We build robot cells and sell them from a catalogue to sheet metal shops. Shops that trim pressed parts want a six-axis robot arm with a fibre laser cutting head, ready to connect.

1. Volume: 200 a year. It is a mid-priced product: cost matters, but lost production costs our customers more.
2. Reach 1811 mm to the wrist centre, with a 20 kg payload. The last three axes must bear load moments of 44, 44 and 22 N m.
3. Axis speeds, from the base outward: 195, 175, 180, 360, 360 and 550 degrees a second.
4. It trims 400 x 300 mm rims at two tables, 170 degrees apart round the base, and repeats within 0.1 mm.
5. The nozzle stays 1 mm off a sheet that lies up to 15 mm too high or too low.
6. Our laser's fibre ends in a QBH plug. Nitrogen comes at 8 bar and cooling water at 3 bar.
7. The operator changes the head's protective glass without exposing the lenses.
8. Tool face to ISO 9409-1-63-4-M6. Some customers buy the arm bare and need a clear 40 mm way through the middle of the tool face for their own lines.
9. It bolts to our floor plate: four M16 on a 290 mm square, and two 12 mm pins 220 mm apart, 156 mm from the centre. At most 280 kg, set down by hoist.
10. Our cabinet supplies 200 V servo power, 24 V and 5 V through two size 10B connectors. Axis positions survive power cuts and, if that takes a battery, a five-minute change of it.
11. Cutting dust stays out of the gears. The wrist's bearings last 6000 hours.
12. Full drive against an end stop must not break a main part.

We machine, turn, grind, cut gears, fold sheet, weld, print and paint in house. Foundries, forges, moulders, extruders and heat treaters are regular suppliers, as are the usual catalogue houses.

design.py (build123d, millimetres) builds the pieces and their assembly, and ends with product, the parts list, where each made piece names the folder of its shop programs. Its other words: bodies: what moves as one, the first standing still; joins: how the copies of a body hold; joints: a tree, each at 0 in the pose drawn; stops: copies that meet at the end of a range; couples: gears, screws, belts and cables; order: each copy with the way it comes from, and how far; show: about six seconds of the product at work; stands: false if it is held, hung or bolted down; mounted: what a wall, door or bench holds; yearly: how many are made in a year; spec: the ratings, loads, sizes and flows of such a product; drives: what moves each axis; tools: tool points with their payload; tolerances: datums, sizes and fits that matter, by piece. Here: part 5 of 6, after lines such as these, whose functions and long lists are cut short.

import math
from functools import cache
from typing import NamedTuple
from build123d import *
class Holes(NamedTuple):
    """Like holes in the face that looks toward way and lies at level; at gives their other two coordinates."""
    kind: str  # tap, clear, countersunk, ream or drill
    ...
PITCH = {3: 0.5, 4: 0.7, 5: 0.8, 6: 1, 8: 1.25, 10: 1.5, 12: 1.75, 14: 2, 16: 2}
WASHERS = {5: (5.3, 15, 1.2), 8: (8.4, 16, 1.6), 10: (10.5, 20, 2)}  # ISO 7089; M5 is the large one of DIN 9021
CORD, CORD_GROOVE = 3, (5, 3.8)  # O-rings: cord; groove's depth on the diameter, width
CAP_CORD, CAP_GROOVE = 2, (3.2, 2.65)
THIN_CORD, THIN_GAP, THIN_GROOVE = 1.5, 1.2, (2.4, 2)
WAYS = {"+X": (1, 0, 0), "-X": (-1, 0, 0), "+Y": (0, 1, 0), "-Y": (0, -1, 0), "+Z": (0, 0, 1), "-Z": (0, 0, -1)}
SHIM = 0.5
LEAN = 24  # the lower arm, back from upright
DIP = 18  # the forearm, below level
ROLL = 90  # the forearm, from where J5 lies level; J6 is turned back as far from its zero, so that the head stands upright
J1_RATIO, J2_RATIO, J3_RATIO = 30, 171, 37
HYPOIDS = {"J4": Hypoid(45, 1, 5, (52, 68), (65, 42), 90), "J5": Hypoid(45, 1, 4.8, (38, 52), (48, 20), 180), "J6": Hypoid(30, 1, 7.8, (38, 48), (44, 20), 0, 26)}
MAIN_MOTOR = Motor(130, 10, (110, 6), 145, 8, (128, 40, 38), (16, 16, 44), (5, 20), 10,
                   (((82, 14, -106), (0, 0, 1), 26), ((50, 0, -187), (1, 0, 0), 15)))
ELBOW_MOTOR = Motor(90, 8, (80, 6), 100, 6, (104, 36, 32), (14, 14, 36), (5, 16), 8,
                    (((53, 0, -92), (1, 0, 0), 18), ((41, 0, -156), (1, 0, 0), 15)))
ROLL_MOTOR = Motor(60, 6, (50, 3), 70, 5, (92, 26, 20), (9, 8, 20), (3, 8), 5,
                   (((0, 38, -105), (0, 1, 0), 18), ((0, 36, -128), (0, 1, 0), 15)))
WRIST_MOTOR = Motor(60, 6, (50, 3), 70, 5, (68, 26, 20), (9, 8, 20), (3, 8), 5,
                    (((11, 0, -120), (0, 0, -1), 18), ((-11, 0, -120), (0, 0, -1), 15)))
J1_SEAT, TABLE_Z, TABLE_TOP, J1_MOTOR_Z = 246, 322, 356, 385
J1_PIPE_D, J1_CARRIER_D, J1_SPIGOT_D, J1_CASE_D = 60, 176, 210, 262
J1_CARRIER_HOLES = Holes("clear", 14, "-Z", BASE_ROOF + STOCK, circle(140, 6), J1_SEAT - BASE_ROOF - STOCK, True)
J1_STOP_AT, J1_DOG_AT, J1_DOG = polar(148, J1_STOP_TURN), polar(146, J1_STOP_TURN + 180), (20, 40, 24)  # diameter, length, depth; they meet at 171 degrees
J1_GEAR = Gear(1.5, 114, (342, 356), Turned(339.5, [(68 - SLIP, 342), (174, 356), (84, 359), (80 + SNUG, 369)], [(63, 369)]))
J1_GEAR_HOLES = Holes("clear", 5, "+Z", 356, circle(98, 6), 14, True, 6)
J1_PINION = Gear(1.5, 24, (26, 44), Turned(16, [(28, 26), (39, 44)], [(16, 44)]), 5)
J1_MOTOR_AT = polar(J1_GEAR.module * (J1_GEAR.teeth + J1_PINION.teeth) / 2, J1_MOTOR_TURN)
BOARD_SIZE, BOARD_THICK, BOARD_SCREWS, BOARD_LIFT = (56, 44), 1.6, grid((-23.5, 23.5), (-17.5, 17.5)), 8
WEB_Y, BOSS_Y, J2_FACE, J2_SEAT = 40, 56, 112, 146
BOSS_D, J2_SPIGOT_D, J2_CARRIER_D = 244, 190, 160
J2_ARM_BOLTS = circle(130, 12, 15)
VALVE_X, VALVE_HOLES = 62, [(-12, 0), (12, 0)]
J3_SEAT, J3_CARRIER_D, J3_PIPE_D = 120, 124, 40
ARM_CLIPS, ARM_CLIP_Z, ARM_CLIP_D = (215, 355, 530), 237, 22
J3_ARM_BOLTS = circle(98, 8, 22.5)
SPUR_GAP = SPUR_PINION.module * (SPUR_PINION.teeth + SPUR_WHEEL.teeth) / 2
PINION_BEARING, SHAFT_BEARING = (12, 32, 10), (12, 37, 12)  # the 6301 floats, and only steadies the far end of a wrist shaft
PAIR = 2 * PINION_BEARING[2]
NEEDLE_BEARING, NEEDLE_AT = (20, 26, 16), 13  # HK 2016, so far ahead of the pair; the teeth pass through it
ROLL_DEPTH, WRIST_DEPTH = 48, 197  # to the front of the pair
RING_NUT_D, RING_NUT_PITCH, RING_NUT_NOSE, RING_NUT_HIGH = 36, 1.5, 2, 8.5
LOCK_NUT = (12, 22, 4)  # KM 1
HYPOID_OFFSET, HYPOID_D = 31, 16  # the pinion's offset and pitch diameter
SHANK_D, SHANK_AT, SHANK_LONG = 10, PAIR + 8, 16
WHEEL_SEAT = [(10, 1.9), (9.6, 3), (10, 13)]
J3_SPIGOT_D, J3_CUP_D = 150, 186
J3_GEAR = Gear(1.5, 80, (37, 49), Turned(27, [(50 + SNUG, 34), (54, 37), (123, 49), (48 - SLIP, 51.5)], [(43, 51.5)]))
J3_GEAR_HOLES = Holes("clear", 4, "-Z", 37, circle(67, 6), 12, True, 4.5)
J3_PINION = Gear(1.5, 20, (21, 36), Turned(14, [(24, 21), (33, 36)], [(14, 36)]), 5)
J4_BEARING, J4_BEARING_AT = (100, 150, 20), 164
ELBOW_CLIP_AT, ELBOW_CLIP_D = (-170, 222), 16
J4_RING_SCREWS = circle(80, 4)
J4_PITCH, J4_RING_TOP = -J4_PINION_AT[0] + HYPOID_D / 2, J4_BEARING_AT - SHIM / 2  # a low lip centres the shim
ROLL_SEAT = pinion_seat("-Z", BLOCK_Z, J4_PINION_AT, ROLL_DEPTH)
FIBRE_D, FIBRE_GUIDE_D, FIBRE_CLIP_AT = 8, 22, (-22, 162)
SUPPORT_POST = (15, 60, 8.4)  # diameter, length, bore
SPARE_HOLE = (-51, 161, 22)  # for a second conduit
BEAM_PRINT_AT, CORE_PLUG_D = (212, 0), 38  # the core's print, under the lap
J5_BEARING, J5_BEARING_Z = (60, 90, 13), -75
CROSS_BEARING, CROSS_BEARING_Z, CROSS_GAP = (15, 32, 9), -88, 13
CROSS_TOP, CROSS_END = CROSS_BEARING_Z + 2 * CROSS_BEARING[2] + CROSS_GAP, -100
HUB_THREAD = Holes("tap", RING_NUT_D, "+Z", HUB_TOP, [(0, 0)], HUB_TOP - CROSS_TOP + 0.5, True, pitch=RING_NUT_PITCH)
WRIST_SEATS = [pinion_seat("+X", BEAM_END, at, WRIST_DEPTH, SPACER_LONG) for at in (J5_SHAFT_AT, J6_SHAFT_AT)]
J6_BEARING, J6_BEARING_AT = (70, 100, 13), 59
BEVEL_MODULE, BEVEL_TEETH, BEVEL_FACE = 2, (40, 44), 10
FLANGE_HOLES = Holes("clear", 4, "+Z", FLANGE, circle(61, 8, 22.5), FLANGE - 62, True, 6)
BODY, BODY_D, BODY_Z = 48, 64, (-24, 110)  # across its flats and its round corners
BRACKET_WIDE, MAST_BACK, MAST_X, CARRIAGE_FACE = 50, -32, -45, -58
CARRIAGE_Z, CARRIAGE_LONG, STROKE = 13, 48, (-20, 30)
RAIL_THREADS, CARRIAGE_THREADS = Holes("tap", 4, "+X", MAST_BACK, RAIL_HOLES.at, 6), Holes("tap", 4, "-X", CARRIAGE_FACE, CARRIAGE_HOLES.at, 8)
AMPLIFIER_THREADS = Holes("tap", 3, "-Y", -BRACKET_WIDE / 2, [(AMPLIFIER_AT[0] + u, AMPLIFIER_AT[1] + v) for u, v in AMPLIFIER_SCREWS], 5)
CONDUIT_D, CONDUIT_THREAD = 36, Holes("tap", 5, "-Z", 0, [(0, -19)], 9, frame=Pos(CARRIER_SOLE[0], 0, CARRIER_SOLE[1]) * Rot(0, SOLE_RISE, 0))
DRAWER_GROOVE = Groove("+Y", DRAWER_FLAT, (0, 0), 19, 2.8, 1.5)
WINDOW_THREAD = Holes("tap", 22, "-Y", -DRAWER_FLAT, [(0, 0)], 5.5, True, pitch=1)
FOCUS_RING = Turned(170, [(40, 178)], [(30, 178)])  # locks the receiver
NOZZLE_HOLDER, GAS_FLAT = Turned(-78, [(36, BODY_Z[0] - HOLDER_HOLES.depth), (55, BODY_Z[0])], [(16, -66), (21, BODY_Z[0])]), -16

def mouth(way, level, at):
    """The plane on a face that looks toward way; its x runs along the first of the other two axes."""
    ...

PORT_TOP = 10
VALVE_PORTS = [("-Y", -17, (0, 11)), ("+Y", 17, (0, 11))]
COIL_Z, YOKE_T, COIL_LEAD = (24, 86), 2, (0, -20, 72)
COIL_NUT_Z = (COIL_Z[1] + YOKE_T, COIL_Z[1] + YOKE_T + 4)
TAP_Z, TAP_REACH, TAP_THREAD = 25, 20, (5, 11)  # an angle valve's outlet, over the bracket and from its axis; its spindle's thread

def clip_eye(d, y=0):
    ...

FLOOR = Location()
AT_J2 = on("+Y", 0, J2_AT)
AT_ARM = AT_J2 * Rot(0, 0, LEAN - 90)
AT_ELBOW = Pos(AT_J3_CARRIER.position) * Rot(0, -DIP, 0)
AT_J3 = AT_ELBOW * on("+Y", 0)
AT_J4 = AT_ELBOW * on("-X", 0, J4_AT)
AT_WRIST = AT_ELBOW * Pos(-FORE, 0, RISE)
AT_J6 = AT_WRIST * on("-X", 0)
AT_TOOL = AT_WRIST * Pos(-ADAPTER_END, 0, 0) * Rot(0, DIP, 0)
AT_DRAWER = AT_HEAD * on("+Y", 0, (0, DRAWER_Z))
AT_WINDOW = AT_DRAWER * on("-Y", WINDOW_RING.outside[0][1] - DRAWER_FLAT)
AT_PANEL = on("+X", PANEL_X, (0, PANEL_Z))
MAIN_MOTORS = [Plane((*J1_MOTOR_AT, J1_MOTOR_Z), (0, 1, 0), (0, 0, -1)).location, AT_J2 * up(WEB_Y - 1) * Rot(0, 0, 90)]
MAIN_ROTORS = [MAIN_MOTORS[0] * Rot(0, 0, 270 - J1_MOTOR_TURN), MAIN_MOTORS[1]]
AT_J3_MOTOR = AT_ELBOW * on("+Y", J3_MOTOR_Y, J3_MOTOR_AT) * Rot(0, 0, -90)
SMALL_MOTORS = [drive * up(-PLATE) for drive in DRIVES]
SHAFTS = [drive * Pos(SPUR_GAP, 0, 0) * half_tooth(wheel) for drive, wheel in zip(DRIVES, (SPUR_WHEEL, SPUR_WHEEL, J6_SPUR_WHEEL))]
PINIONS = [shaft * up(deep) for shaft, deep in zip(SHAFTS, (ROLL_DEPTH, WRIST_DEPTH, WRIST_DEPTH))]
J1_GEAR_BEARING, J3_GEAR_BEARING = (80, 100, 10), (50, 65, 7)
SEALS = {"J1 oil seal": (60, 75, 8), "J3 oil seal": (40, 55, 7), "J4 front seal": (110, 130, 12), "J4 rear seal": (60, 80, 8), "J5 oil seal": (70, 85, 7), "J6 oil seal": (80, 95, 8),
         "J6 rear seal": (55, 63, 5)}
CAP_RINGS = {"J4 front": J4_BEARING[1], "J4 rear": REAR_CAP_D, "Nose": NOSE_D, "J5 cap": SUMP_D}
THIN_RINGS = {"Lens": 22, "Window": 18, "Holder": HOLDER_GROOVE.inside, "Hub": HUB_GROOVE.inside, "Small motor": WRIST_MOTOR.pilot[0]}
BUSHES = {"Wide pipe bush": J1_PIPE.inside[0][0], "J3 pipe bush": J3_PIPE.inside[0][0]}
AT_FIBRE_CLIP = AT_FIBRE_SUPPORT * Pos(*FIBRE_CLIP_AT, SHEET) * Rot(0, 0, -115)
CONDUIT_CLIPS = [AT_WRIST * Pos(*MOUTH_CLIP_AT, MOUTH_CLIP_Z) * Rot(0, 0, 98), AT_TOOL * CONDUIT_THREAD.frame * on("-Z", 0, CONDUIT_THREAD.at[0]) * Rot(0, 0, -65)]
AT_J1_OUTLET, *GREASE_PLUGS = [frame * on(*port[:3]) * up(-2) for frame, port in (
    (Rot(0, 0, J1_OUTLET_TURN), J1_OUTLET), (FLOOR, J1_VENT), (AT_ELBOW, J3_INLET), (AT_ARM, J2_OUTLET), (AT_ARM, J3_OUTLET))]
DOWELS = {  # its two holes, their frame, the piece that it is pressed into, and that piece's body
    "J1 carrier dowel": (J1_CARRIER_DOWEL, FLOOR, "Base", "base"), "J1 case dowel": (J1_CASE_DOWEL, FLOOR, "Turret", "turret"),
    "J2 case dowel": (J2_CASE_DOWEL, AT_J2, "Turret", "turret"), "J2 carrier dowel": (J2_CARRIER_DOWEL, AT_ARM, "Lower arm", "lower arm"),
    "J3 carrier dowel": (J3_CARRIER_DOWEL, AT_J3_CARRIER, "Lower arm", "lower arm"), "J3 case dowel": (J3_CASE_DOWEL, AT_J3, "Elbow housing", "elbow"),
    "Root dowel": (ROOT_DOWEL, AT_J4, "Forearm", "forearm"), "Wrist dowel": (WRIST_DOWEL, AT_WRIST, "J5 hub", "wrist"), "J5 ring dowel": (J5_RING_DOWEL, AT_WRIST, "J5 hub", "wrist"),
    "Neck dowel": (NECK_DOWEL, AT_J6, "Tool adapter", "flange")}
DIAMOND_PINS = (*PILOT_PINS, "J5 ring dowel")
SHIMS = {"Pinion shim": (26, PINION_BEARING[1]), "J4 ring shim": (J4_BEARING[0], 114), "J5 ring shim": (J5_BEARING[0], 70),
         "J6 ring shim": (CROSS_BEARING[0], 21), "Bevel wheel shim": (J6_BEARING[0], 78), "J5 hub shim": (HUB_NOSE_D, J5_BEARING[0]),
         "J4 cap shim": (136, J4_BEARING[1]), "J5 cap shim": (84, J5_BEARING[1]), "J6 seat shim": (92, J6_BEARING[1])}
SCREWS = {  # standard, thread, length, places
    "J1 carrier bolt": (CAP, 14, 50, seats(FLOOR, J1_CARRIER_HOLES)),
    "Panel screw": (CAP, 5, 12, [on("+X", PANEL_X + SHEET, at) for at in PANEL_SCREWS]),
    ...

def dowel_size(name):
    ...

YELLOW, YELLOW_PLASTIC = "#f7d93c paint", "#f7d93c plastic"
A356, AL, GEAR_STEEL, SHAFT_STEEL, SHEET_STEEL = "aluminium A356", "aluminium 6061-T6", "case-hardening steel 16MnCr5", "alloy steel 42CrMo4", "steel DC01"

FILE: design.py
MADE = {
    "Base": ("cast iron", "#565b61 paint"), "Turret": ("ductile iron", YELLOW),
    **dict.fromkeys(("Lower arm", "Elbow housing", "Forearm", "Wrist beam", "Wrist housing"), (A356, YELLOW)),
    **dict.fromkeys(("Shoulder cover", "Elbow cover", "Forearm cover", "Arm cable cover"), ("PC-ABS V0", YELLOW_PLASTIC)),
    **dict.fromkeys(("Connector panel", "Base tie bracket", "Tie bracket", "J3 tie bracket", "Loop bracket", "Valve bracket", "Fibre support"), (SHEET_STEEL, "zinc steel")),
    **dict.fromkeys(("Gearbox strap", "Coupler bracket"), (SHEET_STEEL, "#33363d paint")),
    **dict.fromkeys(("Motor guard", "Wrist side cover"), (SHEET_STEEL, YELLOW)),
    **dict.fromkeys(("J2 clamp plate", "J3 clamp plate", "J2 stop pin", "Ring nut", "J5 retainer"), ("steel C45", "blackened steel")), "J1 stop": ("structural steel S355", "blackened steel"),
    **dict.fromkeys(("J1 centre gear", "J1 pinion", "J3 centre gear", "J3 pinion", "Spur pinion", "Spur wheel", "J6 spur pinion", "J6 spur wheel"), (GEAR_STEEL, "ground steel")),
    **dict.fromkeys(("J1 pipe", "J3 pipe", "Wrist shaft", "J4 spindle", "J5 hub", "Tool flange"), (SHAFT_STEEL, "bright steel")),
    **dict.fromkeys(("J4 front cap", "J4 pinion housing", "J5 cap"), (AL, YELLOW)),
    **dict.fromkeys(("J4 rear cap", "J6 cap", "Head bracket", "Head carrier", "Head body", "Window drawer", "Lens spacer", "Window spacer", "Window ring"), (AL, "black anodised")),
    **dict.fromkeys(("Motor plate", "Pinion spacer", "Tool adapter", "Collimator tube", "Focus ring", "Nozzle holder"), (AL, "aluminium")),
    "Nozzle": ("copper", "chrome"), "Backup board": ("FR4", "green"), "Fibre guide": ("PTFE", "#8c3222 plastic"),
    **dict.fromkeys(("Cross inner spacer", "Cross outer spacer"), (SHAFT_STEEL, "bright steel")),
}
MOTOR_PARTS = {"case": ("aluminium", "black paint", 0.2), "stator": ("copper", "copper", 0.38), "brake": ("steel", "black paint", 0.18),
               "encoder": ("PBT", "#c0281e plastic", 0.04), "rotor": ("steel", "bright steel", 0.2)}  # material, finish, share of the mass
MOTORS = {"Main motor": ("2.5 kW 8 N m, flange 130", 11000), "J3 motor": ("1 kW 4 N m, flange 90", 5300),
          "J4 motor": ("0.6 kW 1.9 N m, flange 60, shaft end 9 to order", 2000), "Wrist motor": ("0.4 kW 1.27 N m, flange 60, shaft end 9 to order", 1600)}


def bought(name, material, finish, grams, *threads):
    return {"bought": name, "material": material, "finish": finish, "grams": grams, **({"threads": [t for group in threads for t in group]} if threads else {})}


def thread(male, d, start, end, pitch=0):
    return [{"male": male, "d": d, "pitch": pitch or PITCH[d], "from": [0, 0, start], "to": [0, 0, end]}]


def tapped(d, points, start, end):
    return [{"male": False, "d": d, "pitch": PITCH[d], "from": [*at, start], "to": [*at, end]} for at in points]


def threaded(h):
    planes = [mouth(h.way, h.level, at) for at in h.at]
    return [{"male": False, "d": h.size, "pitch": h.pitch or PITCH[h.size], "from": list(plane.origin), "to": list(plane.offset(-h.depth).origin)} for plane in planes]


def angle_valve(name, unit, spindle, *knob):
    start, finish = (list(Plane((0, 0, TAP_Z), z_dir=WAYS[spindle]).offset(by).origin) for by in TAP_THREAD)
    inside, outside = ([{"male": male, "d": 5, "pitch": 0.5, "from": finish, "to": start}] for male in (False, True))
    return {name: bought(unit, "PBT", "black plastic", 9, thread(True, 5, PORT_TOP, PORT_TOP - 4), inside), f"{name} knob": bought(unit, *knob, outside)}


def bearing(name, kind, size, grams):
    title = f"{kind} {size[0]} x {size[1]} x {size[2]}"
    return {f"{name} {ring} ring": bought(title, "bearing steel", "ground steel", grams * share) for ring, share in (("inner", 0.45), ("outer", 0.55))}


J1_UNIT, J2_UNIT, J3_UNIT = (f"{kind} reducer {ratio}:1, {torque} N m, with main bearings and oil seal"
                             for kind, ratio, torque in (("hollow cycloidal", J1_RATIO, 980), ("cycloidal", J2_RATIO, 1180), ("hollow cycloidal", J3_RATIO, 410)))
HYPOID_SETS = {axis: f"{axis} hypoid gear pair {h.starts}:{h.teeth}, offset {HYPOID_OFFSET}, hardened and lapped" for axis, h in HYPOIDS.items()}
QBH = "QBH fibre coupling, M30x1.5: bayonet receiver with locking collar, and water-cooled plug"
UNION = "push-in bulkhead union M12x1, 6 mm tube, with its nut"
VALVE = "process gas solenoid valve 2/2, 16 bar, 24 V DC 5 W, M5 ports, with leads"
SLIDE = f"ball screw linear actuator, {BRACKET_WIDE} wide, stroke {STROKE[1] - STROKE[0]}, lead 4, with 24 V 30 W servo motor, drive and brake"
NEEDLE_VALVE, STOP_COCK = (f"angle {kind} for water, M5 to 6 mm tube, 10 bar" for kind in ("needle valve", "stop cock"))
CONNECTOR = "push-in bulkhead connector, 6 mm tube to M5 female, with nut, 10 bar"
BOUGHT = {
    **{f"{motor} {part}": bought(f"AC servo motor 200 V {rating}, 5000 rpm, with shaft oil seal, 24 V spring brake and absolute encoder", material, finish, round(grams * share))
       for motor, (rating, grams) in MOTORS.items() for part, (material, finish, share) in MOTOR_PARTS.items()},
    "J1 reducer case": bought(J1_UNIT, "steel", "black paint", 11500),
    "J1 reducer carrier": bought(J1_UNIT, "steel", "ground steel", 9500, tapped(14, J1_CARRIER_HOLES.at, J1_SEAT, J1_SEAT + 26)),
    "J1 reducer input": bought(J1_UNIT, "steel", "ground steel", 1050, tapped(5, J1_GEAR_HOLES.at, 342, 330)),
    "J2 reducer case": bought(J2_UNIT, "steel", "black paint", 6500),
    "J2 reducer carrier": bought(J2_UNIT, "steel", "ground steel", 10800, tapped(12, J2_ARM_BOLTS, J2_SEAT, J2_SEAT - 22)),
    "J2 reducer input": bought(J2_UNIT, "steel", "ground steel", 125),
    "J3 reducer case": bought(J3_UNIT, "steel", "black paint", 3200),
    "J3 reducer carrier": bought(J3_UNIT, "steel", "ground steel", 4600, tapped(8, J3_ARM_BOLTS, J3_SEAT, J3_SEAT - 16)),
    "J3 reducer input": bought(J3_UNIT, "steel", "ground steel", 400, tapped(4, J3_GEAR_HOLES.at, 49, 58)),
    **{f"{axis} hypoid pinion": bought(name, "hardened steel", "ground steel", 158,
                                      thread(True, LOCK_NUT[0], 1 - PAIR, WHEEL_SEAT[-1][1] - ROLL_DEPTH if axis == "J4" else -SHANK_AT, 1)) for axis, name in HYPOID_SETS.items()},
    "J4 ring gear": bought(HYPOID_SETS["J4"], "hardened steel", "ground steel", 1720, tapped(6, J4_RING_SCREWS, J4_RING_TOP, 150)),
    "J5 ring gear": bought(HYPOID_SETS["J5"], "hardened steel", "ground steel", 355),
    "J6 ring gear": bought(HYPOID_SETS["J6"], "hardened steel", "ground steel", 540),
    "Bevel pinion": bought(f"straight bevel pinion shaft, module {BEVEL_MODULE}, {BEVEL_TEETH[0]} teeth, hardened and lapped", "hardened steel", "ground steel", 240, thread(True, 10, -CROSS_END - 0.5, 8 - CROSS_END)),
    "Bevel wheel": bought(f"straight bevel gear, module {BEVEL_MODULE}, {BEVEL_TEETH[1]} teeth, bore 50, hardened and lapped", "hardened steel", "ground steel", 870, tapped(4, FLANGE_HOLES.at, 62, 51)),
    **bearing("J1 gear bearing", "thin section bearing", J1_GEAR_BEARING, 150),
    **bearing("J3 gear bearing", "thin section bearing", J3_GEAR_BEARING, 50),
    **bearing("J4 bearing", "crossed roller bearing", J4_BEARING, 1400),
    **bearing("J5 bearing", "crossed roller bearing", J5_BEARING, 300),
    **bearing("J6 bearing", "crossed roller bearing", J6_BEARING, 350),
    **bearing("Shaft bearing", "deep groove ball bearing 6301,", SHAFT_BEARING, 60),
    **bearing("Pinion bearing", "angular contact ball bearing 7201 B, for pairing back to back,", PINION_BEARING, 36),
    "Needle bearing": bought("drawn cup needle roller bearing HK 2016, {} x {} x {}".format(*NEEDLE_BEARING), "bearing steel", "ground steel", 19),
    **bearing("Cross bearing", "angular contact ball bearing 7002 A, 30 degrees, for pairing back to back,", CROSS_BEARING, 30),
    **{name: bought(f"rotary shaft seal {d} x {outside} x {wide}, type A, nbr", "rubber", "black rubber", round(d * wide / 15)) for name, (d, outside, wide) in SEALS.items()},
    **{f"{name} O-ring": {"bought": f"ORING {d - CORD_GROOVE[0]}x{CORD}"}
       for name, d in (("J1", J1_SPIGOT_D), ("J2", J2_SPIGOT_D), ("J3", J3_SPIGOT_D), ("Main motor", MAIN_MOTOR.pilot[0]), ("J3 motor", ELBOW_MOTOR.pilot[0]))},
    **{f"{name} O-ring": {"bought": f"ORING {d - 4}x{CAP_CORD}"} for name, d in CAP_RINGS.items()},
    **{f"{name} O-ring": {"bought": f"ORING {math.floor(d)}x{THIN_CORD}"} for name, d in THIN_RINGS.items()},
    "Drawer O-ring": {"bought": f"ORING {DRAWER_GROOVE.inside}x{CAP_CORD}"},
    "Core plug": bought(f"cup core plug DIN 443, {CORE_PLUG_D} mm", "mild steel S235", "zinc steel", 20),
    **{f"{name} key": bought(f"parallel key DIN6885 A {wide} x {wide} x {length}, steel C45", "steel C45", "bright steel", round(wide * wide * length / 130, 1))
       for name, (wide, length) in (("Main motor", MAIN_MOTOR.key), ("J3 motor", ELBOW_MOTOR.key), ("Small", WRIST_MOTOR.key))},
    **{name: bought(f"shim ring {bore} x {outside} x {SHIM}, picked to size", "spring steel", "bright steel", round((outside ** 2 - bore ** 2) * SHIM / 162, 1)) for name, (bore, outside) in SHIMS.items()},
    **{name: {"bought": "ISO2338 {}x{}".format(*dowel_size(name))} for name in DOWELS if name not in DIAMOND_PINS},
    **{name: bought(f"diamond locating pin {d} x {long}, shank m6, head e8", "hardened steel", "ground steel", round(d * d * long / 190))
       for name, (d, long) in [*[(name, dowel_size(name)) for name in DIAMOND_PINS], ("Lap diamond pin", (6, 14))]},
    "J1 stop dog": bought("hardened dowel pin {} x {}, ground to p6".format(*J1_DOG), "hardened steel", "blackened steel", 98),
    **{name: {"bought": f"{standard} M{d}x{length}", "finish": "zinc steel" if name in ("Earth stud", "Arm earth screw", "Support screw", "Strap screw", "Elbow clip screw") else "blackened steel"} for name, (standard, d, length, _) in SCREWS.items()},
    **{name: {"bought": size} for name, size in (("Nut M4", "ISO4032 M4"), ("Nut M5", "ISO4032 M5"), ("Earth nut", "ISO4032 M5"), ("Motor shaft nut", "ISO4032 M5"), ("Nut M8", "ISO4035 M8"), ("Nut M10", "ISO4035 M10"), ("Washer M8", "ISO7089 M8"), ("Support washer", "ISO7089 M8"),
                                                ("Washer M10", "ISO7089 M10"), ("Lap dowel", "ISO2338 6x16"), ("Tool dowel", "ISO2338 6x14"))},
    **{f"{name} clip": bought(f"cushioned steel loop clamp for a {d} mm bundle, M5", "zinc steel", "black rubber", round(d / 2))
       for name, d in (("Arm", ARM_CLIP_D), ("Elbow", ELBOW_CLIP_D), ("Fibre", FIBRE_GUIDE_D), ("Conduit", CONDUIT_D))},
    **{name: bought(f"push-in cable bush with rounded lip, for a {bore} bore, PA6", "PA6", "black plastic", round(bore / 9)) for name, bore in BUSHES.items()},
    "Motor shaft washer": bought("large washer DIN 9021, {} x {} x {}".format(*WASHERS[5]), "steel", "zinc steel", 1.4),
    "Spring pin": bought("spring pin ISO 8752 3 x 14", "spring steel", "blackened steel", 0.5),
    "Lock nut": bought("bearing lock nut KM 1, M12x1", "steel", "bright steel", 6, thread(False, LOCK_NUT[0], 0, LOCK_NUT[2], 1)),
    "Shaft circlip": bought("shaft circlip DIN 471 10 x 1, groove 9.6 x 1.1", "spring steel", "blackened steel", 0.4) | {"flexible": True},
    "Eye bolt": bought("eye bolt DIN580 M10, 230 kg, steel C15E, zinc-plated", "forged steel C15E", "zinc steel", 93, thread(True, 10, 0, -17)),
    "Stop buffer": bought("polyurethane rubber tube 50 x 33, 90 Shore A, 26 long", "rubber", "#4a4a52 rubber", 33),
    "Grease nipple": bought("cone grease nipple M6, hexagon 7", "zinc steel", "zinc steel", 3, thread(True, 6, 0, -5.5)),
    "Sight glass": bought("oil sight glass M20x1.5", "aluminium", "aluminium", 14, thread(True, 20, 0, -9, 1.5)),
    **dict.fromkeys(("Filler plug", "J1 outlet plug"), bought("taper screw plug DIN906 M10x1, steel, hexagon socket 5", "mild steel S235", "zinc steel", 4, thread(True, 10, 0, -8, 1))),
    **dict.fromkeys(("Drain plug", "Grease plug", "Wrist filler plug"), bought("taper screw plug DIN906 M8x1, steel, hexagon socket 4", "mild steel S235", "blackened steel", 2.5, thread(True, 8, 0, -8, 1))),
    "Push-in fitting": bought("push-in pneumatic fitting M5, 6 mm tube, straight, 10 bar", "brass", "nickel", 11, thread(True, 5, 0, -4)),
    "Water union": bought(UNION, "brass", "nickel", 22, thread(True, 12, 0, -16, 1)),
    "Elbow union": bought(CONNECTOR, "brass", "black paint", 20, thread(True, 12, 0, -16, 1), thread(False, 5, PORT_TOP, PORT_TOP - 5)),
    **{name: bought(unit, "brass", "nickel", 4, thread(False, 12, 0, 4, 1)) for name, unit in (("Union nut", UNION), ("Elbow union nut", CONNECTOR))},
    "Power socket": bought("heavy-duty bulkhead connector 10B, modular: 8 contacts 16 A, 29 of 10 A, and a leading earth contact", "aluminium", "#9aa3ab paint", 190),
    "Signal socket": bought("heavy-duty bulkhead connector 10B, 42 crimp contacts, 250 V 10 A, coded", "aluminium", "#9aa3ab paint", 180),
    "Battery case": bought("panel battery case with lid and leads, 4 C cells, 6 V", "ABS", "black plastic", 330),
    "Standoff": bought("hexagon standoff M3 x 8, threaded through, brass", "brass", "nickel", 1.3, thread(False, 3, BOARD_LIFT, 0)),
    "Gas valve": bought(VALVE, "brass", "brass", 130, tapped(4, VALVE_HOLES, 0, 7), thread(True, 10, COIL_Z[1], COIL_Z[1] + 8, 1),
                        *[threaded(Holes("tap", 5, way, level, [at], 6)) for way, level, at in VALVE_PORTS]),
    "Valve coil": bought(VALVE, "PBT", "white plastic", 120), "Valve yoke": bought(VALVE, "steel", "zinc steel", 55), "Valve nut": bought(VALVE, "brass", "brass", 3, thread(False, 10, *COIL_NUT_Z, 1)),
    **angle_valve("Needle valve", NEEDLE_VALVE, "+Z", "aluminium", "aluminium", 5), **angle_valve("Stop cock", STOP_COCK, "-Y", "acetal (POM)", "#6fa0dc plastic", 2.5),
    "Support post": bought("spacer sleeve {} x {}, bore {}".format(*SUPPORT_POST), "aluminium", "aluminium", 20),
    "Blanking grommet": bought(f"blanking grommet for a {SPARE_HOLE[2]} hole in 3 mm sheet, EPDM", "rubber", "black rubber", 4),
    "Height slide": bought(SLIDE, "steel", "black anodised", 520, threaded(RAIL_THREADS), threaded(AMPLIFIER_THREADS)),
    "Slide spindle": bought(SLIDE, "steel", "ground steel", 70), "Slide motor": bought(SLIDE, "aluminium", "black paint", 400),
    "Slide carriage": bought(SLIDE, "steel", "blackened steel", 200, threaded(CARRIAGE_THREADS)),
    "Height amplifier": bought("capacitive height sensor amplifier 24 V", "aluminium", "black anodised", 45),
    "Collimating lens": bought("singlet lens 25 mm, plano-convex, f 100 mm, fused silica", "glass", "clear", 4),
    "Focus lens": bought("singlet lens 25 mm, plano-convex, f 200 mm, fused silica", "glass", "clear", 4),
    "Protective window": bought("protective window 21 x 2, fused silica", "glass", "clear", 1.5),
    "Fixed window": bought("protective window 25 x 2, fused silica", "glass", "clear", 2.2),
    "Nozzle insulator": bought("ceramic nozzle insulator M16x1 to M12x1, with sensor contact", "ceramic", "white", 40, thread(True, 16, NOZZLE_HOLDER.start, -70, 1), thread(False, 12, -96, -86, 1)),
    "Fibre receiver": bought(QBH, "aluminium", "#e8e6bc paint", 270, thread(False, 30, 178, 187, 1.5)),
    "Fibre plug": bought(QBH, "stainless steel", "stainless steel", 230),
}
for name, motor in (("Main motor", MAIN_MOTOR), ("J3 motor", ELBOW_MOTOR), ("J4 motor", ROLL_MOTOR), ("Wrist motor", WRIST_MOTOR)):
    BOUGHT[f"{name} rotor"]["threads"] = thread(True, motor.nut, motor.shaft[2] - 0.5, motor.shaft[2] + 8)
PLANNED_THREADS = {
    "Head body": thread(False, 30, BODY_Z[1], BODY_Z[1] - 15, 1.5),
    "Collimator tube": thread(True, 30, 98, 107, 1.5) + thread(True, 30, 171.5, 185.5, 1.5),
    "Focus ring": thread(False, 30, FOCUS_RING.start, 178, 1.5),
    "Ring nut": thread(True, RING_NUT_D, RING_NUT_NOSE, RING_NUT_HIGH, RING_NUT_PITCH), "Window ring": thread(True, WINDOW_THREAD.size, 0, 4, 1),
    **{name: [t for h in cuts for t in threaded(h)] for name, cuts in (("J4 pinion housing", ROLL_SEAT[1:]), ("Wrist beam", [h for _, h in WRIST_SEATS]), ("J5 hub", [HUB_THREAD]), ("Window drawer", [WINDOW_THREAD]))},
    "Nozzle holder": thread(False, 16, NOZZLE_HOLDER.start, -66, 1),
    "Nozzle": thread(True, 12, -94, -88, 1),
}
PIECES = {name: {"folder": name.lower().replace(" ", "_"), "material": material, "finish": finish, **({"threads": PLANNED_THREADS[name]} if name in PLANNED_THREADS else {})}
          for name, (material, finish) in MADE.items()} | BOUGHT


# ---------------------------------------------------------------- bodies, joins and joints
def copies(name, *numbers):
    return [f"{name}-{k}" for k in numbers]


def named(*names):
    """Copies by name: a set of screws gives all of them, and a name without a number its first copy."""
    out = []
    for name in names:
        whole = name.startswith("@") or name.rpartition("-")[2].isdigit()
        out += [name] if whole else copies(name, *range(1, len(SCREWS[name][3]) + 1 if name in SCREWS else 2))
    return out


def motor_parts(motor, k=1):
    return [f"{motor} {part}-{k}" for part in MOTOR_PARTS]


def motor_screws(name, k):
    return copies(name, *range(4 * k - 3, 4 * k + 1))


def rings(name, k=1):
    return f"{name} inner ring-{k}", f"{name} outer ring-{k}"


def point(frame, *at):
    return [round(v, 3) for v in (frame * Pos(*at)).position]


def heading(frame, way="+Z"):
    return [round(v, 6) for v in ((frame * Pos(*WAYS.get(way, way))).position - frame.position).normalized()]


SMALL = [("J4", "J4 motor", 1, "elbow"), ("J5", "Wrist motor", 1, "forearm"), ("J6", "Wrist motor", 2, "forearm")]
SPURS = [("Spur pinion-1", "Spur wheel-1"), ("Spur pinion-2", "Spur wheel-2"), ("J6 spur pinion-1", "J6 spur wheel-1")]
BODIES = {
    "base": named("Base"),
    "turret": named("Turret", "J1 reducer case", "J1 O-ring", "J1 gear bearing outer ring", "J1 oil seal", "J1 case bolt", "J1 stop dog", *motor_parts("Main motor", 1)[:-1],
                    *motor_parts("Main motor", 2)[:-1], *copies("Main motor O-ring", 1, 2), "Main motor screw", "J2 reducer case", "J2 O-ring", "J2 case bolt", "Shoulder cover",
                    "Shoulder cover screw", *copies("Eye bolt", 1, 2), "Grease nipple", "Filler plug-2", "Grease plug-1", "Valve bracket", "Gas valve", "Valve coil", "Valve yoke", "Valve nut",
                    *copies("Push-in fitting", 4, 5), "Valve screw", "Loop bracket", "Tie bracket-1", "Turret tie screw", "Turret bracket screw"),
    "J1 centre gear": named("J1 centre gear", "J1 reducer input", "J1 gear screw", "J1 gear bearing inner ring"),
    "J1 rotor": named("Main motor rotor-1", "Main motor key-1", "J1 pinion", "Washer M10-1", "Nut M10-1"),
    "J2 rotor": named("Main motor rotor-2", "Main motor key-2", "J2 reducer input", "Washer M10-2", "Nut M10-2"),
    "lower arm": named("Lower arm", "J2 reducer carrier", "J2 clamp plate", "J2 arm bolt", "J3 reducer carrier", "J3 clamp plate", "J3 arm bolt", "J3 pipe", "J2 stop pin-1", "J2 stop screw-1", "Stop buffer-1",
                       *copies("Arm clip", 1, 2, 3), "Arm clip screw", "Arm earth screw", "Arm cable cover", "Cable cover screw", *copies("J3 pipe bush", 1, 2), *copies("Grease plug", 3, 4)),
    "elbow": named("Elbow housing", "J3 reducer case", "J3 O-ring", "J3 case bolt", "J3 gear bearing outer ring", "J3 oil seal", *motor_parts("J3 motor")[:-1], "J3 motor O-ring",
                   "J3 motor screw", "Elbow cover", "Elbow cover screw", "J4 bearing outer ring", "J4 cap shim", "J4 front cap", "J4 rear cap", "J4 front seal", "J4 rear seal", "J4 front cap screw",
                   "J4 rear cap screw", "J4 front O-ring", "J4 rear O-ring", "Nose O-ring", "Grease plug-2", "Sight glass", "Filler plug", "Drain plug", "J4 pinion housing", "Pinion housing screw", "Motor guard", "Guard screw", "Fibre support",
                   "Fibre clip", "Fibre guide", "Nut M5-3", "Elbow clip", "Elbow clip screw", "Tie bracket-2", "J3 tie bracket", "Elbow bracket screw", "Vent screw-1",
                   "Gearbox strap", "Strap screw", "Coupler bracket", "Coupler screw", *copies("Elbow union", 1, 2, 3), *copies("Elbow union nut", 1, 2, 3),
                   "Needle valve", "Needle valve knob", "Stop cock", "Stop cock knob", "Push-in fitting-6", *copies("Support post", 1, 2), *copies("Support washer", 1, 2), "Support screw", "Blanking grommet",
                   "J2 stop pin-2", "J2 stop screw-2", "Stop buffer-2"),
    "J3 centre gear": named("J3 centre gear", "J3 reducer input", "J3 gear screw", "J3 gear bearing inner ring"),
    "J3 rotor": named("J3 motor rotor", "J3 motor key", "J3 pinion", "Washer M8", "Nut M8"),

    "forearm": named("Forearm", "J4 spindle", "J4 ring gear", "J4 bearing inner ring", "J4 ring shim", "J4 ring screw", "Forearm bolt", "Forearm cover", "Forearm cover screw", "Blanking screw", "Wrist beam",
                     "Lap dowel", "Lap diamond pin", "Lap bolt", "Drain plug-2", "Core plug", "J5 cap O-ring", "J5 retainer", "Retainer screw", "J5 cap", "J5 cap screw", "J5 oil seal", "J5 bearing outer ring", "J5 cap shim", "Wide pipe bush-3",
                     "Conduit clip-1", "Conduit clip screw-1", "Sight glass-2", "Wrist filler plug", "Vent screw-2", "Wrist side cover", "Side cover screw"),
    "wrist": named("Wrist housing", "Wrist housing screw", "J5 hub", "J5 bearing inner ring", "J5 ring gear", "J5 ring screw", *copies("Cross bearing outer ring", 1, 2), "Cross outer spacer", "J6 rear seal",
                   "J6 bearing outer ring", "J6 cap", "J6 cap screw", "J6 oil seal", "J6 seat shim", "J5 ring shim", "J5 hub shim", "Pinion shim-4", "Ring nut-4", "Hub O-ring", "Vent screw-3"),
    "J6 cross shaft": named("Bevel pinion", "J6 ring shim", "J6 ring gear", "Washer M10-3", "Nut M10-3", *copies("Cross bearing inner ring", 1, 2), "Cross inner spacer"),
    "flange": named("Tool flange", "Bevel wheel", "Bevel wheel shim", "J6 bearing inner ring", "Flange screw", "Tool dowel", "Tool adapter", "Adapter screw", "Neck screw", "Head bracket", "Height amplifier",
                    "Amplifier screw", "Height slide", "Slide spindle", "Slide motor", "Rail screw"),
    "head": named("Head body", "Slide carriage", "Head carrier", "Carriage screw", "Holder screw", "Holder O-ring", "Head screw", "Collimating lens", "Focus lens", "Collimator tube", "Fibre receiver", "Fibre plug", "Nozzle holder", "Lens spacer",
                  "Focus ring", "Fixed window", "Window spacer", "Window drawer", "Drawer O-ring", "Drawer screw", "Window ring",
                  "Protective window", "Lens O-ring", "Window O-ring", "Nozzle insulator", "Nozzle", *copies("Push-in fitting", 1, 2, 3), "Conduit clip-2", "Conduit clip screw-2"),
}
PRESSED = [("J1 pipe", "Base"), ("J3 pipe", "Lower arm"), ("J1 oil seal", "Turret"), ("J3 oil seal", "Elbow housing"), ("J4 front seal", "J4 front cap"), ("J4 rear seal", "J4 rear cap"),
           ("J5 oil seal", "J5 cap"), ("J6 oil seal", "J6 cap"), ("J6 rear seal", "Wrist housing"), ("Core plug", "Wrist beam"), ("Lap dowel", "Wrist beam"), ("Lap diamond pin", "Wrist beam"), ("Tool dowel", "Tool flange"),
           ("J1 gear bearing inner ring", "J1 centre gear"), ("J3 gear bearing inner ring", "J3 centre gear"), ("J1 stop", "Base"), ("J1 stop dog", "Turret"), *[(f"Stop buffer-{k}", f"J2 stop pin-{k}") for k in (1, 2)],
           ("J5 bearing inner ring", "J5 hub"), ("J6 bearing inner ring", "Tool flange"), ("Wide pipe bush-3", "J4 spindle"),
           *[(f"{bush}-{k}", pipe) for bush, pipe in (("Wide pipe bush", "J1 pipe"), ("J3 pipe bush", "J3 pipe")) for k in (1, 2)]]
SNAPPED = [("Fibre guide", "Fibre clip"), ("Blanking grommet", "Fibre support")]
for name, (_, _, piece, body) in DOWELS.items():
    BODIES[body] += named(name)
    PRESSED.append((name, piece))


def hinge(name, carrier, moves, frame, z=0, **more):
    return {"name": name, "type": "hinge", "on": carrier, "moves": moves, "at": point(frame, 0, 0, z), "axis": heading(frame), **more}


def couple(follows, drive, ratio, *between, **more):
    return {"follows": follows, "drive": drive, "ratio": ratio, "between": named(*between), **more}


ELBOW_TRAVEL = (-86, 180)  # from square to the lower arm
JOINTS = [  # the bare arm's 340, 260, 266, 400, 360 and 900 degrees; with the head on, the controller's tool limits narrow them, as the wiring's comment says
    hinge("J1", "base", "turret", FLOOR, 290, range=[-170, 170]),
    hinge("J2", "turret", "lower arm", AT_J2, J2_FACE, range=[-160 - LEAN, 100 - LEAN]),
    hinge("J3", "lower arm", "elbow", AT_J3, 90, range=[limit + LEAN + DIP for limit in ELBOW_TRAVEL]),
    hinge("J4", "elbow", "forearm", AT_J4, J4_BEARING_AT + 10, range=[-200 - ROLL, 200 - ROLL]),
    hinge("J5", "forearm", "wrist", AT_WRIST, J5_BEARING_Z + 6, range=[-180, 180]),
    hinge("J6", "wrist", "flange", AT_J6, J6_BEARING_AT + 6, range=[-450 + ROLL, 450 + ROLL]),
    hinge("height", "flange", "head", AT_TOOL * Pos(MAST_X, 0, 0), CARRIAGE_Z, range=list(STROKE)) | {"type": "slide"},
    hinge("J1 centre gear", "turret", "J1 centre gear", FLOOR, 364),
    hinge("J1 rotor", "turret", "J1 rotor", Pos(*J1_MOTOR_AT), J1_MOTOR_Z),
    hinge("J2 rotor", "turret", "J2 rotor", MAIN_MOTORS[1]),
    hinge("J3 centre gear", "elbow", "J3 centre gear", AT_J3, 30),
    hinge("J3 rotor", "elbow", "J3 rotor", AT_J3_MOTOR),
    hinge("J6 cross shaft", "wrist", "J6 cross shaft", AT_WRIST, (CROSS_BEARING_Z + CROSS_TOP) / 2),
]
COUPLES = [
    couple("J1 centre gear", "J1", J1_RATIO, "J1 reducer input", "J1 reducer carrier", unit=True),
    couple("J1 rotor", "J1 centre gear", -J1_GEAR.teeth / J1_PINION.teeth, "J1 pinion", "J1 centre gear"),
    couple("J2 rotor", "J2", J2_RATIO, "J2 reducer input", "J2 reducer carrier", unit=True),
    couple("J3 centre gear", "J3", J3_RATIO, "J3 reducer input", "J3 reducer carrier", unit=True),
    couple("J3 rotor", "J3 centre gear", -J3_GEAR.teeth / J3_PINION.teeth, "J3 pinion", "J3 centre gear"),
    couple("J6 cross shaft", "J6", BEVEL_TEETH[1] / BEVEL_TEETH[0], "Bevel pinion", "Bevel wheel"),
]  # the J6 shaft and rotor also turn with J5, as the drives say
for k, (axis, motor, copy, carrier) in enumerate(SMALL, 1):
    pair, h = (2 * k - 1, 2 * k), HYPOIDS[axis]
    BODIES[carrier] += named(*motor_parts(motor, copy)[:-1], f"Motor plate-{k}", *copies("Motor plate screw", *pair), f"Small motor O-ring-{k}", *motor_screws("Small motor screw", k),
                             f"Ring nut-{k}", f"Pinion shim-{k}", f"Needle bearing-{k}", *copies("Pinion bearing outer ring", *pair))
    BODIES[f"{axis} shaft"] = named(f"{axis} hypoid pinion", f"Lock nut-{k}", SPURS[k - 1][1], f"Small key-{k}", f"Shaft circlip-{k}", *copies("Pinion bearing inner ring", *pair))
    BODIES[f"{axis} rotor"] = named(f"{motor} rotor-{copy}", SPURS[k - 1][0], f"Small key-{k + 3}", f"Motor shaft washer-{k}", f"Motor shaft nut-{k}")
    PRESSED += [(f"Needle bearing-{k}", "Wrist beam" if carrier == "forearm" else "J4 pinion housing"), *[(ring, f"{axis} hypoid pinion") for ring in copies("Pinion bearing inner ring", *pair)]]
    if carrier == "forearm":
        BODIES[carrier] += named(f"Shaft bearing outer ring-{copy}", f"Pinion spacer-{copy}")
        BODIES[f"{axis} shaft"] += named(f"Wrist shaft-{copy}", f"Spring pin-{copy}", f"Shaft bearing inner ring-{copy}")
        PRESSED += [(name, f"Wrist shaft-{copy}") for name in (f"{axis} hypoid pinion", f"Spring pin-{copy}", f"Shaft bearing inner ring-{copy}")]
    JOINTS += [hinge(f"{axis} shaft", carrier, f"{axis} shaft", PINIONS[k - 1], -PAIR / 2), hinge(f"{axis} rotor", carrier, f"{axis} rotor", SMALL_MOTORS[k - 1])]
    driver, sense = ("J6 cross shaft", -1) if axis == "J6" else (axis, 1)
    COUPLES += [couple(f"{axis} shaft", driver, sense * h.teeth / h.starts, f"{axis} hypoid pinion", f"{axis} ring gear"),
                couple(f"{axis} rotor", f"{axis} shaft", -h.wheel / (2 * SPUR_GAP - h.wheel), *SPURS[k - 1])]


# ---------------------------------------------------------------- order of assembly
def first(*names):
    return {"put": named(*names)}


def put(frame, way, travel, *names):
    return {"put": named(*names), "from": heading(frame, way), "travel": travel}


def drive_in(name, *numbers, beyond=5):
    """One step for each direction from which these screws come."""
    _, _, length, places = SCREWS[name]
    steps = {}
    for k in numbers or range(1, len(places) + 1):
        steps.setdefault(tuple(heading(places[k - 1])), []).append(f"{name}-{k}")
    return [{"put": names, "from": list(way), "travel": length + beyond} for way, names in steps.items()]


def group(name, *steps):
    return {"group": name, "steps": list(steps)}


def large_motor(axis, motor, k, frame, gear, nut):
    return group(f"{axis} motor", first(*motor_parts(motor, k)), put(frame, "+Z", 60, f"{motor} O-ring-{k}"), put(frame, "+X", 10, f"{motor} key-{k}"),
                 put(frame, "+Z", 45, gear), put(frame, "+Z", 15, f"Washer {nut}-{k}"), put(frame, "+Z", 15, f"Nut {nut}-{k}"))


def pinion_steps(k):
    """A pinion gets its preloaded pair on the bench, and is wound into mesh; a wrist pinion takes its long shaft along."""
    (axis, _, copy, carrier), frame = SMALL[k - 1], SHAFTS[k - 1]
    long = carrier == "forearm"
    return [group(f"{axis} shaft", first(f"{axis} hypoid pinion"), *[put(frame, "-Z", 75, *rings("Pinion bearing", n)) for n in (2 * k - 1, 2 * k)], put(frame, "-Z", 55, f"Lock nut-{k}"),
                  *[put(frame, "-Z", 25, f"Wrist shaft-{copy}"), put(frame, "+X", 20, f"Spring pin-{copy}")] * long),
            put(frame, "-Z", 230, f"Needle bearing-{k}"), put(frame, "-Z", 230, f"Pinion shim-{k}"),
            put(frame, "-Z", 270, f"@{axis} shaft") | {"lead": -HYPOIDS[axis].lead, "at": point(frame, 0, 0, 0)},
            *[put(frame, "-Z", 190, f"Pinion spacer-{copy}")] * long, put(frame, "-Z", 60, f"Ring nut-{k}"),
            *[put(frame, "-Z", 35, *rings("Shaft bearing", copy))] * long,
            {"put": [f"Small key-{k}"], "path": [[round(by * v, 3) for v in heading(frame, way)] for way, by in (("+X", 4), ("-Z", 20))]},
            put(frame, "-Z", 25, SPURS[k - 1][1]), put(frame, "-Z", 15, f"Shaft circlip-{k}")]


def motor_steps(k):
    (axis, motor, copy, _), seat = SMALL[k - 1], SMALL_MOTORS[k - 1]
    return [put(seat, "-Z", 15, f"Motor plate-{k}"), *drive_in("Motor plate screw", 2 * k - 1, 2 * k),
            group(f"{axis} motor", first(*motor_parts(motor, copy)), put(seat, "+X", 10, f"Small key-{k + 3}"), put(seat, "+Z", 25, SPURS[k - 1][0]),
                  put(seat, "+Z", 15, f"Motor shaft washer-{k}"), put(seat, "+Z", 15, f"Motor shaft nut-{k}"), put(seat, "+Z", 30, f"Small motor O-ring-{k}")),
            put(seat, "-Z", 30, f"@{axis} motor"), *drive_in("Small motor screw", *range(4 * k - 3, 4 * k + 1))]


ORDER = [
    group("J1", first("Turret"), put(FLOOR, "-Z", 70, "J1 oil seal", "J1 stop dog", "J1 case dowel"),  # built on its back, in a turnover stand
          group("J1 reducer", first("J1 reducer case", "J1 reducer carrier", "J1 reducer input"), put(FLOOR, "+Z", 30, "J1 O-ring"), put(FLOOR, "+Z", 20, "J1 centre gear"),
                *drive_in("J1 gear screw"), put(FLOOR, "+Z", 20, *rings("J1 gear bearing"))),
          put(FLOOR, "-Z", 60, "@J1 reducer"), *drive_in("J1 case bolt"),
          group("base", first("Base"), put(FLOOR, "+Z", 55, "J1 pipe", "J1 stop", "J1 carrier dowel")),
          put(FLOOR, "-Z", 160, "@base"), *drive_in("J1 carrier bolt", beyond=230), put(FLOOR, "-Z", 240, "Wide pipe bush-1"), put(FLOOR, "+Z", 20, "Wide pipe bush-2")),
    first("@J1"), put(FLOOR, "+Z", 25, "Eye bolt-1", "Eye bolt-2", "Grease nipple", "Grease plug-1"), put(AT_J1_OUTLET, "+Z", 15, "J1 outlet plug"), put(FLOOR, "-Y", 15, "Filler plug-2"),
    large_motor("J1", "Main motor", 1, MAIN_ROTORS[0], "J1 pinion", "M10"), put(FLOOR, "+Z", 70, "@J1 motor"), *drive_in("Main motor screw", 1, 2, 3, 4),
    put(FLOOR, "-Y", 10, "Tie bracket-1"), *drive_in("Turret tie screw"), put(AT_J2, "+Z", 20, "J2 case dowel"),
    group("J2 reducer", first("J2 reducer case", "J2 reducer carrier"), put(AT_J2, "-Z", 45, "J2 O-ring")), put(AT_J2, "+Z", 60, "@J2 reducer"), *drive_in("J2 case bolt"),
    large_motor("J2", "Main motor", 2, MAIN_ROTORS[1], "J2 reducer input", "M10"), put(AT_J2, "-Z", 70, "@J2 motor"), *drive_in("Main motor screw", 5, 6, 7, 8),
    group("gas valve", first("Valve bracket"), put(FLOOR, "+Z", 10, "Gas valve", "Valve coil", "Valve yoke", "Valve nut"), *drive_in("Valve screw"),
          put(FLOOR, "-Y", 10, "Push-in fitting-4"), put(FLOOR, "+Y", 10, "Push-in fitting-5")),
    put(FLOOR, "+Z", 20, "@gas valve"), put(FLOOR, "+Z", 10, "Loop bracket"), *drive_in("Turret bracket screw"),
    group("lower arm", first("Lower arm"), put(AT_ARM, "-Z", 30, "J2 stop pin-1", "J2 carrier dowel", "J3 carrier dowel"), *drive_in("J2 stop screw", 1), put(AT_ARM, "-Z", 30, "Stop buffer-1"),
          put(AT_ARM, "+Z", 65, "Grease plug-3"), put(AT_ARM, "+X", 15, "Grease plug-4")),
    put(AT_ARM, "+Z", 60, "@lower arm"), put(AT_ARM, "+Z", 70, "J2 clamp plate"), *drive_in("J2 arm bolt"),
    group("elbow", first("Elbow housing"), put(AT_ELBOW, "+X", 15, "Grease plug-2"), put(AT_J3, "+Z", 15, "J3 case dowel"),
          put(AT_J3, "+Z", 30, "J2 stop pin-2"), *drive_in("J2 stop screw", 2), put(AT_J3, "+Z", 30, "Stop buffer-2"),
          group("J3 reducer", first("J3 reducer case", "J3 reducer carrier", "J3 reducer input"), put(AT_J3, "-Z", 35, "J3 O-ring"), put(AT_J3, "-Z", 15, "J3 centre gear"),
                *drive_in("J3 gear screw"), put(AT_J3, "-Z", 15, *rings("J3 gear bearing"))),
          put(AT_J3, "+Z", 70, "@J3 reducer"), *drive_in("J3 case bolt"), put(AT_J3, "-Z", 20, "J3 oil seal"),
          large_motor("J3", "J3 motor", 1, AT_J3_MOTOR, "J3 pinion", "M8"), put(AT_J3, "-Z", 60, "@J3 motor"), *drive_in("J3 motor screw"),
          group("J4 drive", first("J4 pinion housing"), *pinion_steps(1), put(AT_ELBOW, "-Y", 15, "Drain plug-1"), put(AT_ELBOW, "+Z", 75, "Nose O-ring")),
          put(AT_ELBOW, "-Z", 80, "@J4 drive"), *drive_in("Pinion housing screw", beyond=160), *motor_steps(1), put(AT_ELBOW, "-Y", 15, "Sight glass", "Filler plug-1"),
          group("J4 spindle", first("J4 spindle"), put(AT_J4, "-Z", 130, *rings("J4 bearing")), put(AT_J4, "-Z", 110, "J4 ring shim"), put(AT_J4, "-Z", 110, "J4 ring gear"), *drive_in("J4 ring screw")),
          put(AT_J4, "+Z", 150, "@J4 spindle"), put(AT_J4, "+Z", 35, "J4 cap shim"),
          group("J4 front cap", first("J4 front cap"), put(AT_J4, "-Z", 25, "J4 front seal", "J4 front O-ring")), put(AT_J4, "+Z", 35, "@J4 front cap"), *drive_in("J4 front cap screw"),
          *drive_in("Vent screw", 1), put(AT_ELBOW, "-Y", 10, "Gearbox strap"), *drive_in("Strap screw"),
          put(AT_ELBOW, "-Y", 10, "J3 tie bracket"), put(AT_ELBOW, "+Z", 5, "Tie bracket-2"), *drive_in("Elbow bracket screw"),
          group("couplers", first("Coupler bracket"), put(AT_ELBOW, "+Z", 25, *copies("Elbow union", 1, 2, 3)), put(AT_ELBOW, "-Z", 25, *copies("Elbow union nut", 1, 2, 3)),
                put(AT_ELBOW, "+Z", 25, "Needle valve", "Needle valve knob"), put(AT_ELBOW, "+Z", 45, "Stop cock", "Stop cock knob"), put(AT_ELBOW, "+Z", 25, "Push-in fitting-6")),
          put(AT_ELBOW, "+Z", 60, "@couplers"), *drive_in("Coupler screw")),
    put(AT_J3, "-Z", 40, "@elbow"), put(AT_J3, "+Z", 80, "J3 clamp plate"), *drive_in("J3 arm bolt"), put(AT_J3, "+Z", 220, "J3 pipe"),
    put(AT_J3, "-Z", 20, "J3 pipe bush-1"), put(AT_J3, "+Z", 90, "J3 pipe bush-2"),
    group("forearm", first("Wrist beam"),
          group("J5 hub", first("J5 hub"), group("J5 cap", first("J5 cap"), put(AT_WRIST, "+Z", 15, "J5 oil seal"), put(AT_WRIST, "-Z", 15, "J5 cap O-ring")),
                put(AT_WRIST, "-Z", 30, "@J5 cap"), put(AT_WRIST, "-Z", 25, "J5 cap shim", "J5 ring dowel"),
                put(AT_WRIST, "-Z", 20, *rings("J5 bearing")), put(AT_WRIST, "-Z", 10, "J5 retainer"), *drive_in("Retainer screw"), put(AT_WRIST, "+Z", 50, "Pinion shim-4", "Hub O-ring", "Wrist dowel"),
                put(AT_WRIST, "+Z", 50, *rings("Cross bearing", 2)), put(AT_WRIST, "+Z", 40, "Cross outer spacer", "Cross inner spacer"),
                put(AT_WRIST, "+Z", 35, *rings("Cross bearing", 1)), put(AT_WRIST, "+Z", 15, "Ring nut-4"), put(AT_WRIST, "+Z", 70, "Bevel pinion"),
                *[put(AT_WRIST, "-Z", 45, name) for name in ("J5 hub shim", "J5 ring shim", "J5 ring gear")], *drive_in("J5 ring screw"),
                put(AT_WRIST, "-Z", 45, "J6 ring shim"), put(AT_WRIST, "-Z", 45, "J6 ring gear"), put(AT_WRIST, "-Z", 20, "Washer M10-3"), put(AT_WRIST, "-Z", 20, "Nut M10-3")),
          put(AT_WRIST, "+Z", 90, "@J5 hub"), *drive_in("J5 cap screw"),
          *pinion_steps(2), *pinion_steps(3), *motor_steps(2), *motor_steps(3), put(AT_WRIST, "-Z", 15, "Drain plug-2"),
          put(AT_WRIST, "-Y", 10, "Wrist side cover"), *drive_in("Side cover screw"), put(AT_WRIST, "+Y", 15, "Sight glass-2", "Wrist filler plug"),
          put(AT_WRIST, "+Z", 30, "Wrist housing"), *drive_in("Wrist housing screw", beyond=100), put(AT_J6, "+Z", 70, "J6 rear seal"), *drive_in("Vent screw", 2, 3),
          group("flange", first("Tool flange"), group("J6 cap", first("J6 cap"), put(AT_J6, "+Z", 15, "J6 oil seal")), put(AT_J6, "-Z", 30, "@J6 cap"),
                put(AT_J6, "-Z", 20, *rings("J6 bearing")), put(AT_J6, "-Z", 10, "Bevel wheel shim"), put(AT_J6, "-Z", 15, "Bevel wheel"), *drive_in("Flange screw"), put(AT_J6, "+Z", 15, "Tool dowel")),
          put(AT_J6, "+Z", 25, "J6 seat shim"), put(AT_J6, "+Z", 75, "@flange"), *drive_in("J6 cap screw"),
          put(AT_WRIST, "+Z", 15, "Lap dowel", "Lap diamond pin", "Core plug"), put(AT_WRIST, "+Z", 70, "Forearm"), *drive_in("Lap bolt"), *drive_in("Blanking screw"), put(AT_J4, "-Z", 15, "Root dowel")),
    put(AT_J4, "+Z", 30, "@forearm"), *drive_in("Forearm bolt"),
    group("J4 rear cap", first("J4 rear cap"), put(AT_J4, "+Z", 15, "J4 rear seal", "J4 rear O-ring")), put(AT_J4, "-Z", 20, "@J4 rear cap"), *drive_in("J4 rear cap screw"), put(AT_J4, "-Z", 20, "Wide pipe bush-3"),
    put(AT_J6, "+Z", 20, "Tool adapter"), *drive_in("Adapter screw", beyond=60), put(AT_J6, "+Z", 12, "Neck dowel"),
    group("laser head", first("Head bracket"), put(AT_TOOL, "-X", 10, "Height slide", "Slide spindle", "Slide motor", "Slide carriage"), *drive_in("Rail screw"),
          put(AT_TOOL, "-Y", 10, "Height amplifier"), *drive_in("Amplifier screw"),
          put(AT_TOOL, "-X", 10, "Head carrier"), *drive_in("Carriage screw", beyond=20), put(AT_TOOL, "-X", 10, "Head body"), *drive_in("Head screw"),
          *[put(AT_TOOL, "+Z", 70, name) for name in ("Fixed window", "Window spacer", "Focus lens", "Lens spacer", "Collimating lens", "Lens O-ring", "Collimator tube", "Focus ring")],
          put(AT_TOOL, "+Z", 20, "Fibre receiver", "Fibre plug"),
          group("drawer", first("Window drawer"), put(AT_DRAWER, "+Y", 25, "Drawer O-ring"), *[put(AT_WINDOW, "+Z", 25, name) for name in ("Window O-ring", "Protective window", "Window ring")]),
          put(AT_DRAWER, "+Z", 50, "@drawer"), *drive_in("Drawer screw"),
          group("nozzle", first("Nozzle holder"), put(AT_TOOL, "-Z", 15, "Nozzle insulator"), put(AT_TOOL, "-Z", 15, "Nozzle"), put(AT_TOOL, "+Z", 10, "Holder O-ring")),
          put(AT_TOOL, "-Z", 30, "@nozzle"), *drive_in("Holder screw"), put(AT_TOOL, "-Y", 10, "Push-in fitting-1", "Push-in fitting-3"), put(AT_TOOL, "+Y", 10, "Push-in fitting-2")),
    put(AT_J6, "+Z", 20, "@laser head"), *drive_in("Neck screw", beyond=200),
    group("panel", first("Connector panel"), put(AT_PANEL, "+Z", 70, "Power socket", "Signal socket", "Battery case", "Water union-1", "Water union-2"), *drive_in("Socket screw"),
          *drive_in("Battery screw"), *drive_in("Standoff screw"), *drive_in("Earth stud"),
          put(AT_PANEL, "-Z", 25, "Union nut-1", "Union nut-2", "Earth nut-1", *copies("Nut M4", *range(1, 9)), *copies("Standoff", 1, 2, 3, 4)), put(AT_PANEL, "-Z", 15, "Earth nut-2"),
          put(AT_PANEL, "-Z", 10, "Backup board"), *drive_in("Board screw"),
          put(AT_PANEL, "-Z", 10, "Base tie bracket"), *drive_in("Base tie screw"), put(AT_PANEL, "-Z", 10, "Nut M5-1", "Nut M5-2")),
    put(AT_PANEL, "+Z", 160, "@panel"), *drive_in("Panel screw"),
    put(AT_ARM, "+Z", 20, *copies("Arm clip", 1, 2, 3)), *drive_in("Arm clip screw"), *drive_in("Arm earth screw"),
    group("fibre support", first("Fibre support"), put(AT_ELBOW, "-Y", 10, "Blanking grommet")),
    put(AT_ELBOW, "-Y", 20, *copies("Support post", 1, 2)), put(AT_ELBOW, "+X", 40, "@fibre support"), put(AT_ELBOW, "-Y", 10, *copies("Support washer", 1, 2)), *drive_in("Support screw"),
    group("fibre guide", first("Fibre clip"), put(AT_FIBRE_CLIP, "+Y", 45, "Fibre guide")),
    put(AT_ELBOW, "+Y", 20, "Elbow clip"), put(AT_ELBOW, "-Y", 20, "@fibre guide"), *drive_in("Elbow clip screw"), put(AT_ELBOW, "+Y", 10, "Nut M5-3"),
    put(AT_WRIST, "-X", 40, "Conduit clip-1"), put(CONDUIT_CLIPS[1], "+Z", 10, "Conduit clip-2"), *drive_in("Conduit clip screw"),
    put(AT_WRIST, "-Z", 80, "Forearm cover"), *drive_in("Forearm cover screw"), put(AT_ELBOW, "-Y", 160, "Motor guard"), *drive_in("Guard screw"),
    put(AT_ARM, "+Z", 80, "Arm cable cover"), *drive_in("Cable cover screw"),
    put(AT_ELBOW, "-Y", 220, "Elbow cover"), *drive_in("Elbow cover screw"), put(FLOOR, "-Y", 270, "Shoulder cover"), *drive_in("Shoulder cover screw"),
]

# ---------------------------------------------------------------- wiring
# The controller's cabinet holds every source, and its stop circuit cuts the motor and brake rails, so that all brakes close.
#   Motors   200 V three-phase from the six-axis amplifier: 12 A rated for J1 and J2 on the power socket's 16 A module; 5.5, 3.5, 2.6 and 2.6 A on its 10 A modules
#   Earth    the power socket's leading earth contact to the stud on the panel, and a core to each motor and to the lower arm
#   Brakes   24 V from the brake outputs, 0.9 to 0.3 A, on the 10 A modules
#   Encoders 5 V, 0.2 A each, and a serial pair to the axis card; signal socket 1 to 24, four pins an axis
#   Backup   6 V from the battery case through the backup board's fuse and diode, 60 uA an encoder
#   Process  24 V from the I/O card: gas valve 0.2 A on signal socket 25 and 26, height amplifier and slide 0.8 A, with the follow and touch signals, on 27 to 30;
#            the amplifier feeds the slide's drive and gives it the gap as a voltage. The stop circuit cuts this rail too
# The fibre goes on to the laser source and the grey hose to the gas bottle, which stand on the floor; each hangs in a loop for J1's swing. The chiller's water comes in at the panel.
# The fibre and the head's conduit pass outside the wrist, and the controller's tool limits keep the arm within what they bear. The head can meet the forearm from 103 degrees of J5.
# Inside that, the conduit follows all of J6. The fibre does not: a whole turn of J6 winds it round the wrist. Both last while J5 works within 45 degrees each way, and J4 and J6 over 135.
# The arm's harness is made up on the panel and threaded from the base; its motor plugs are crimped on afterwards.
# Through J1, J3 and J4 the cables lie loose and greased, so that each twists by itself, and their ties are closed with the joint at mid-travel.
# J3 then twists them 133 degrees each way on 660 mm, 380 of them along its axis; J4 twists the wrist motors' leads 200 degrees on 610 mm, 480 of them along its axis.
def end(copy, by, frame, at, out, **more):
    return {"on": copy, "by": by, "at": point(frame, *at), "out": heading(frame, out), **more}


def hold(frame, at, along, **more):
    return {"at": point(frame, *at), "along": heading(frame, along), **more}


def clipped(copy, frame, d, along="+Y"):
    return hold(frame, clip_eye(d), along, by=copy)


def led(frame, *places):
    return [point(frame, *at) for at in places]


SERVOS = [  # motor, copy, its size and place, power plug, phase wire, amps in duty, brake amps
    ("Main motor", 1, MAIN_MOTOR, MAIN_MOTORS[0], "M23 6", "AWG14", 12, 0.9), ("Main motor", 2, MAIN_MOTOR, MAIN_MOTORS[1], "M23 6", "AWG14", 12, 0.9),
    ("J3 motor", 1, ELBOW_MOTOR, AT_J3_MOTOR, "M12 power 6", "AWG18", 5.5, 0.5), ("J4 motor", 1, ROLL_MOTOR, SMALL_MOTORS[0], "M12 power 6", "AWG20", 3.5, 0.3),
    ("Wrist motor", 1, WRIST_MOTOR, SMALL_MOTORS[1], "M12 power 6", "AWG22", 2.6, 0.3), ("Wrist motor", 2, WRIST_MOTOR, SMALL_MOTORS[2], "M12 power 6", "AWG22", 2.6, 0.3)]
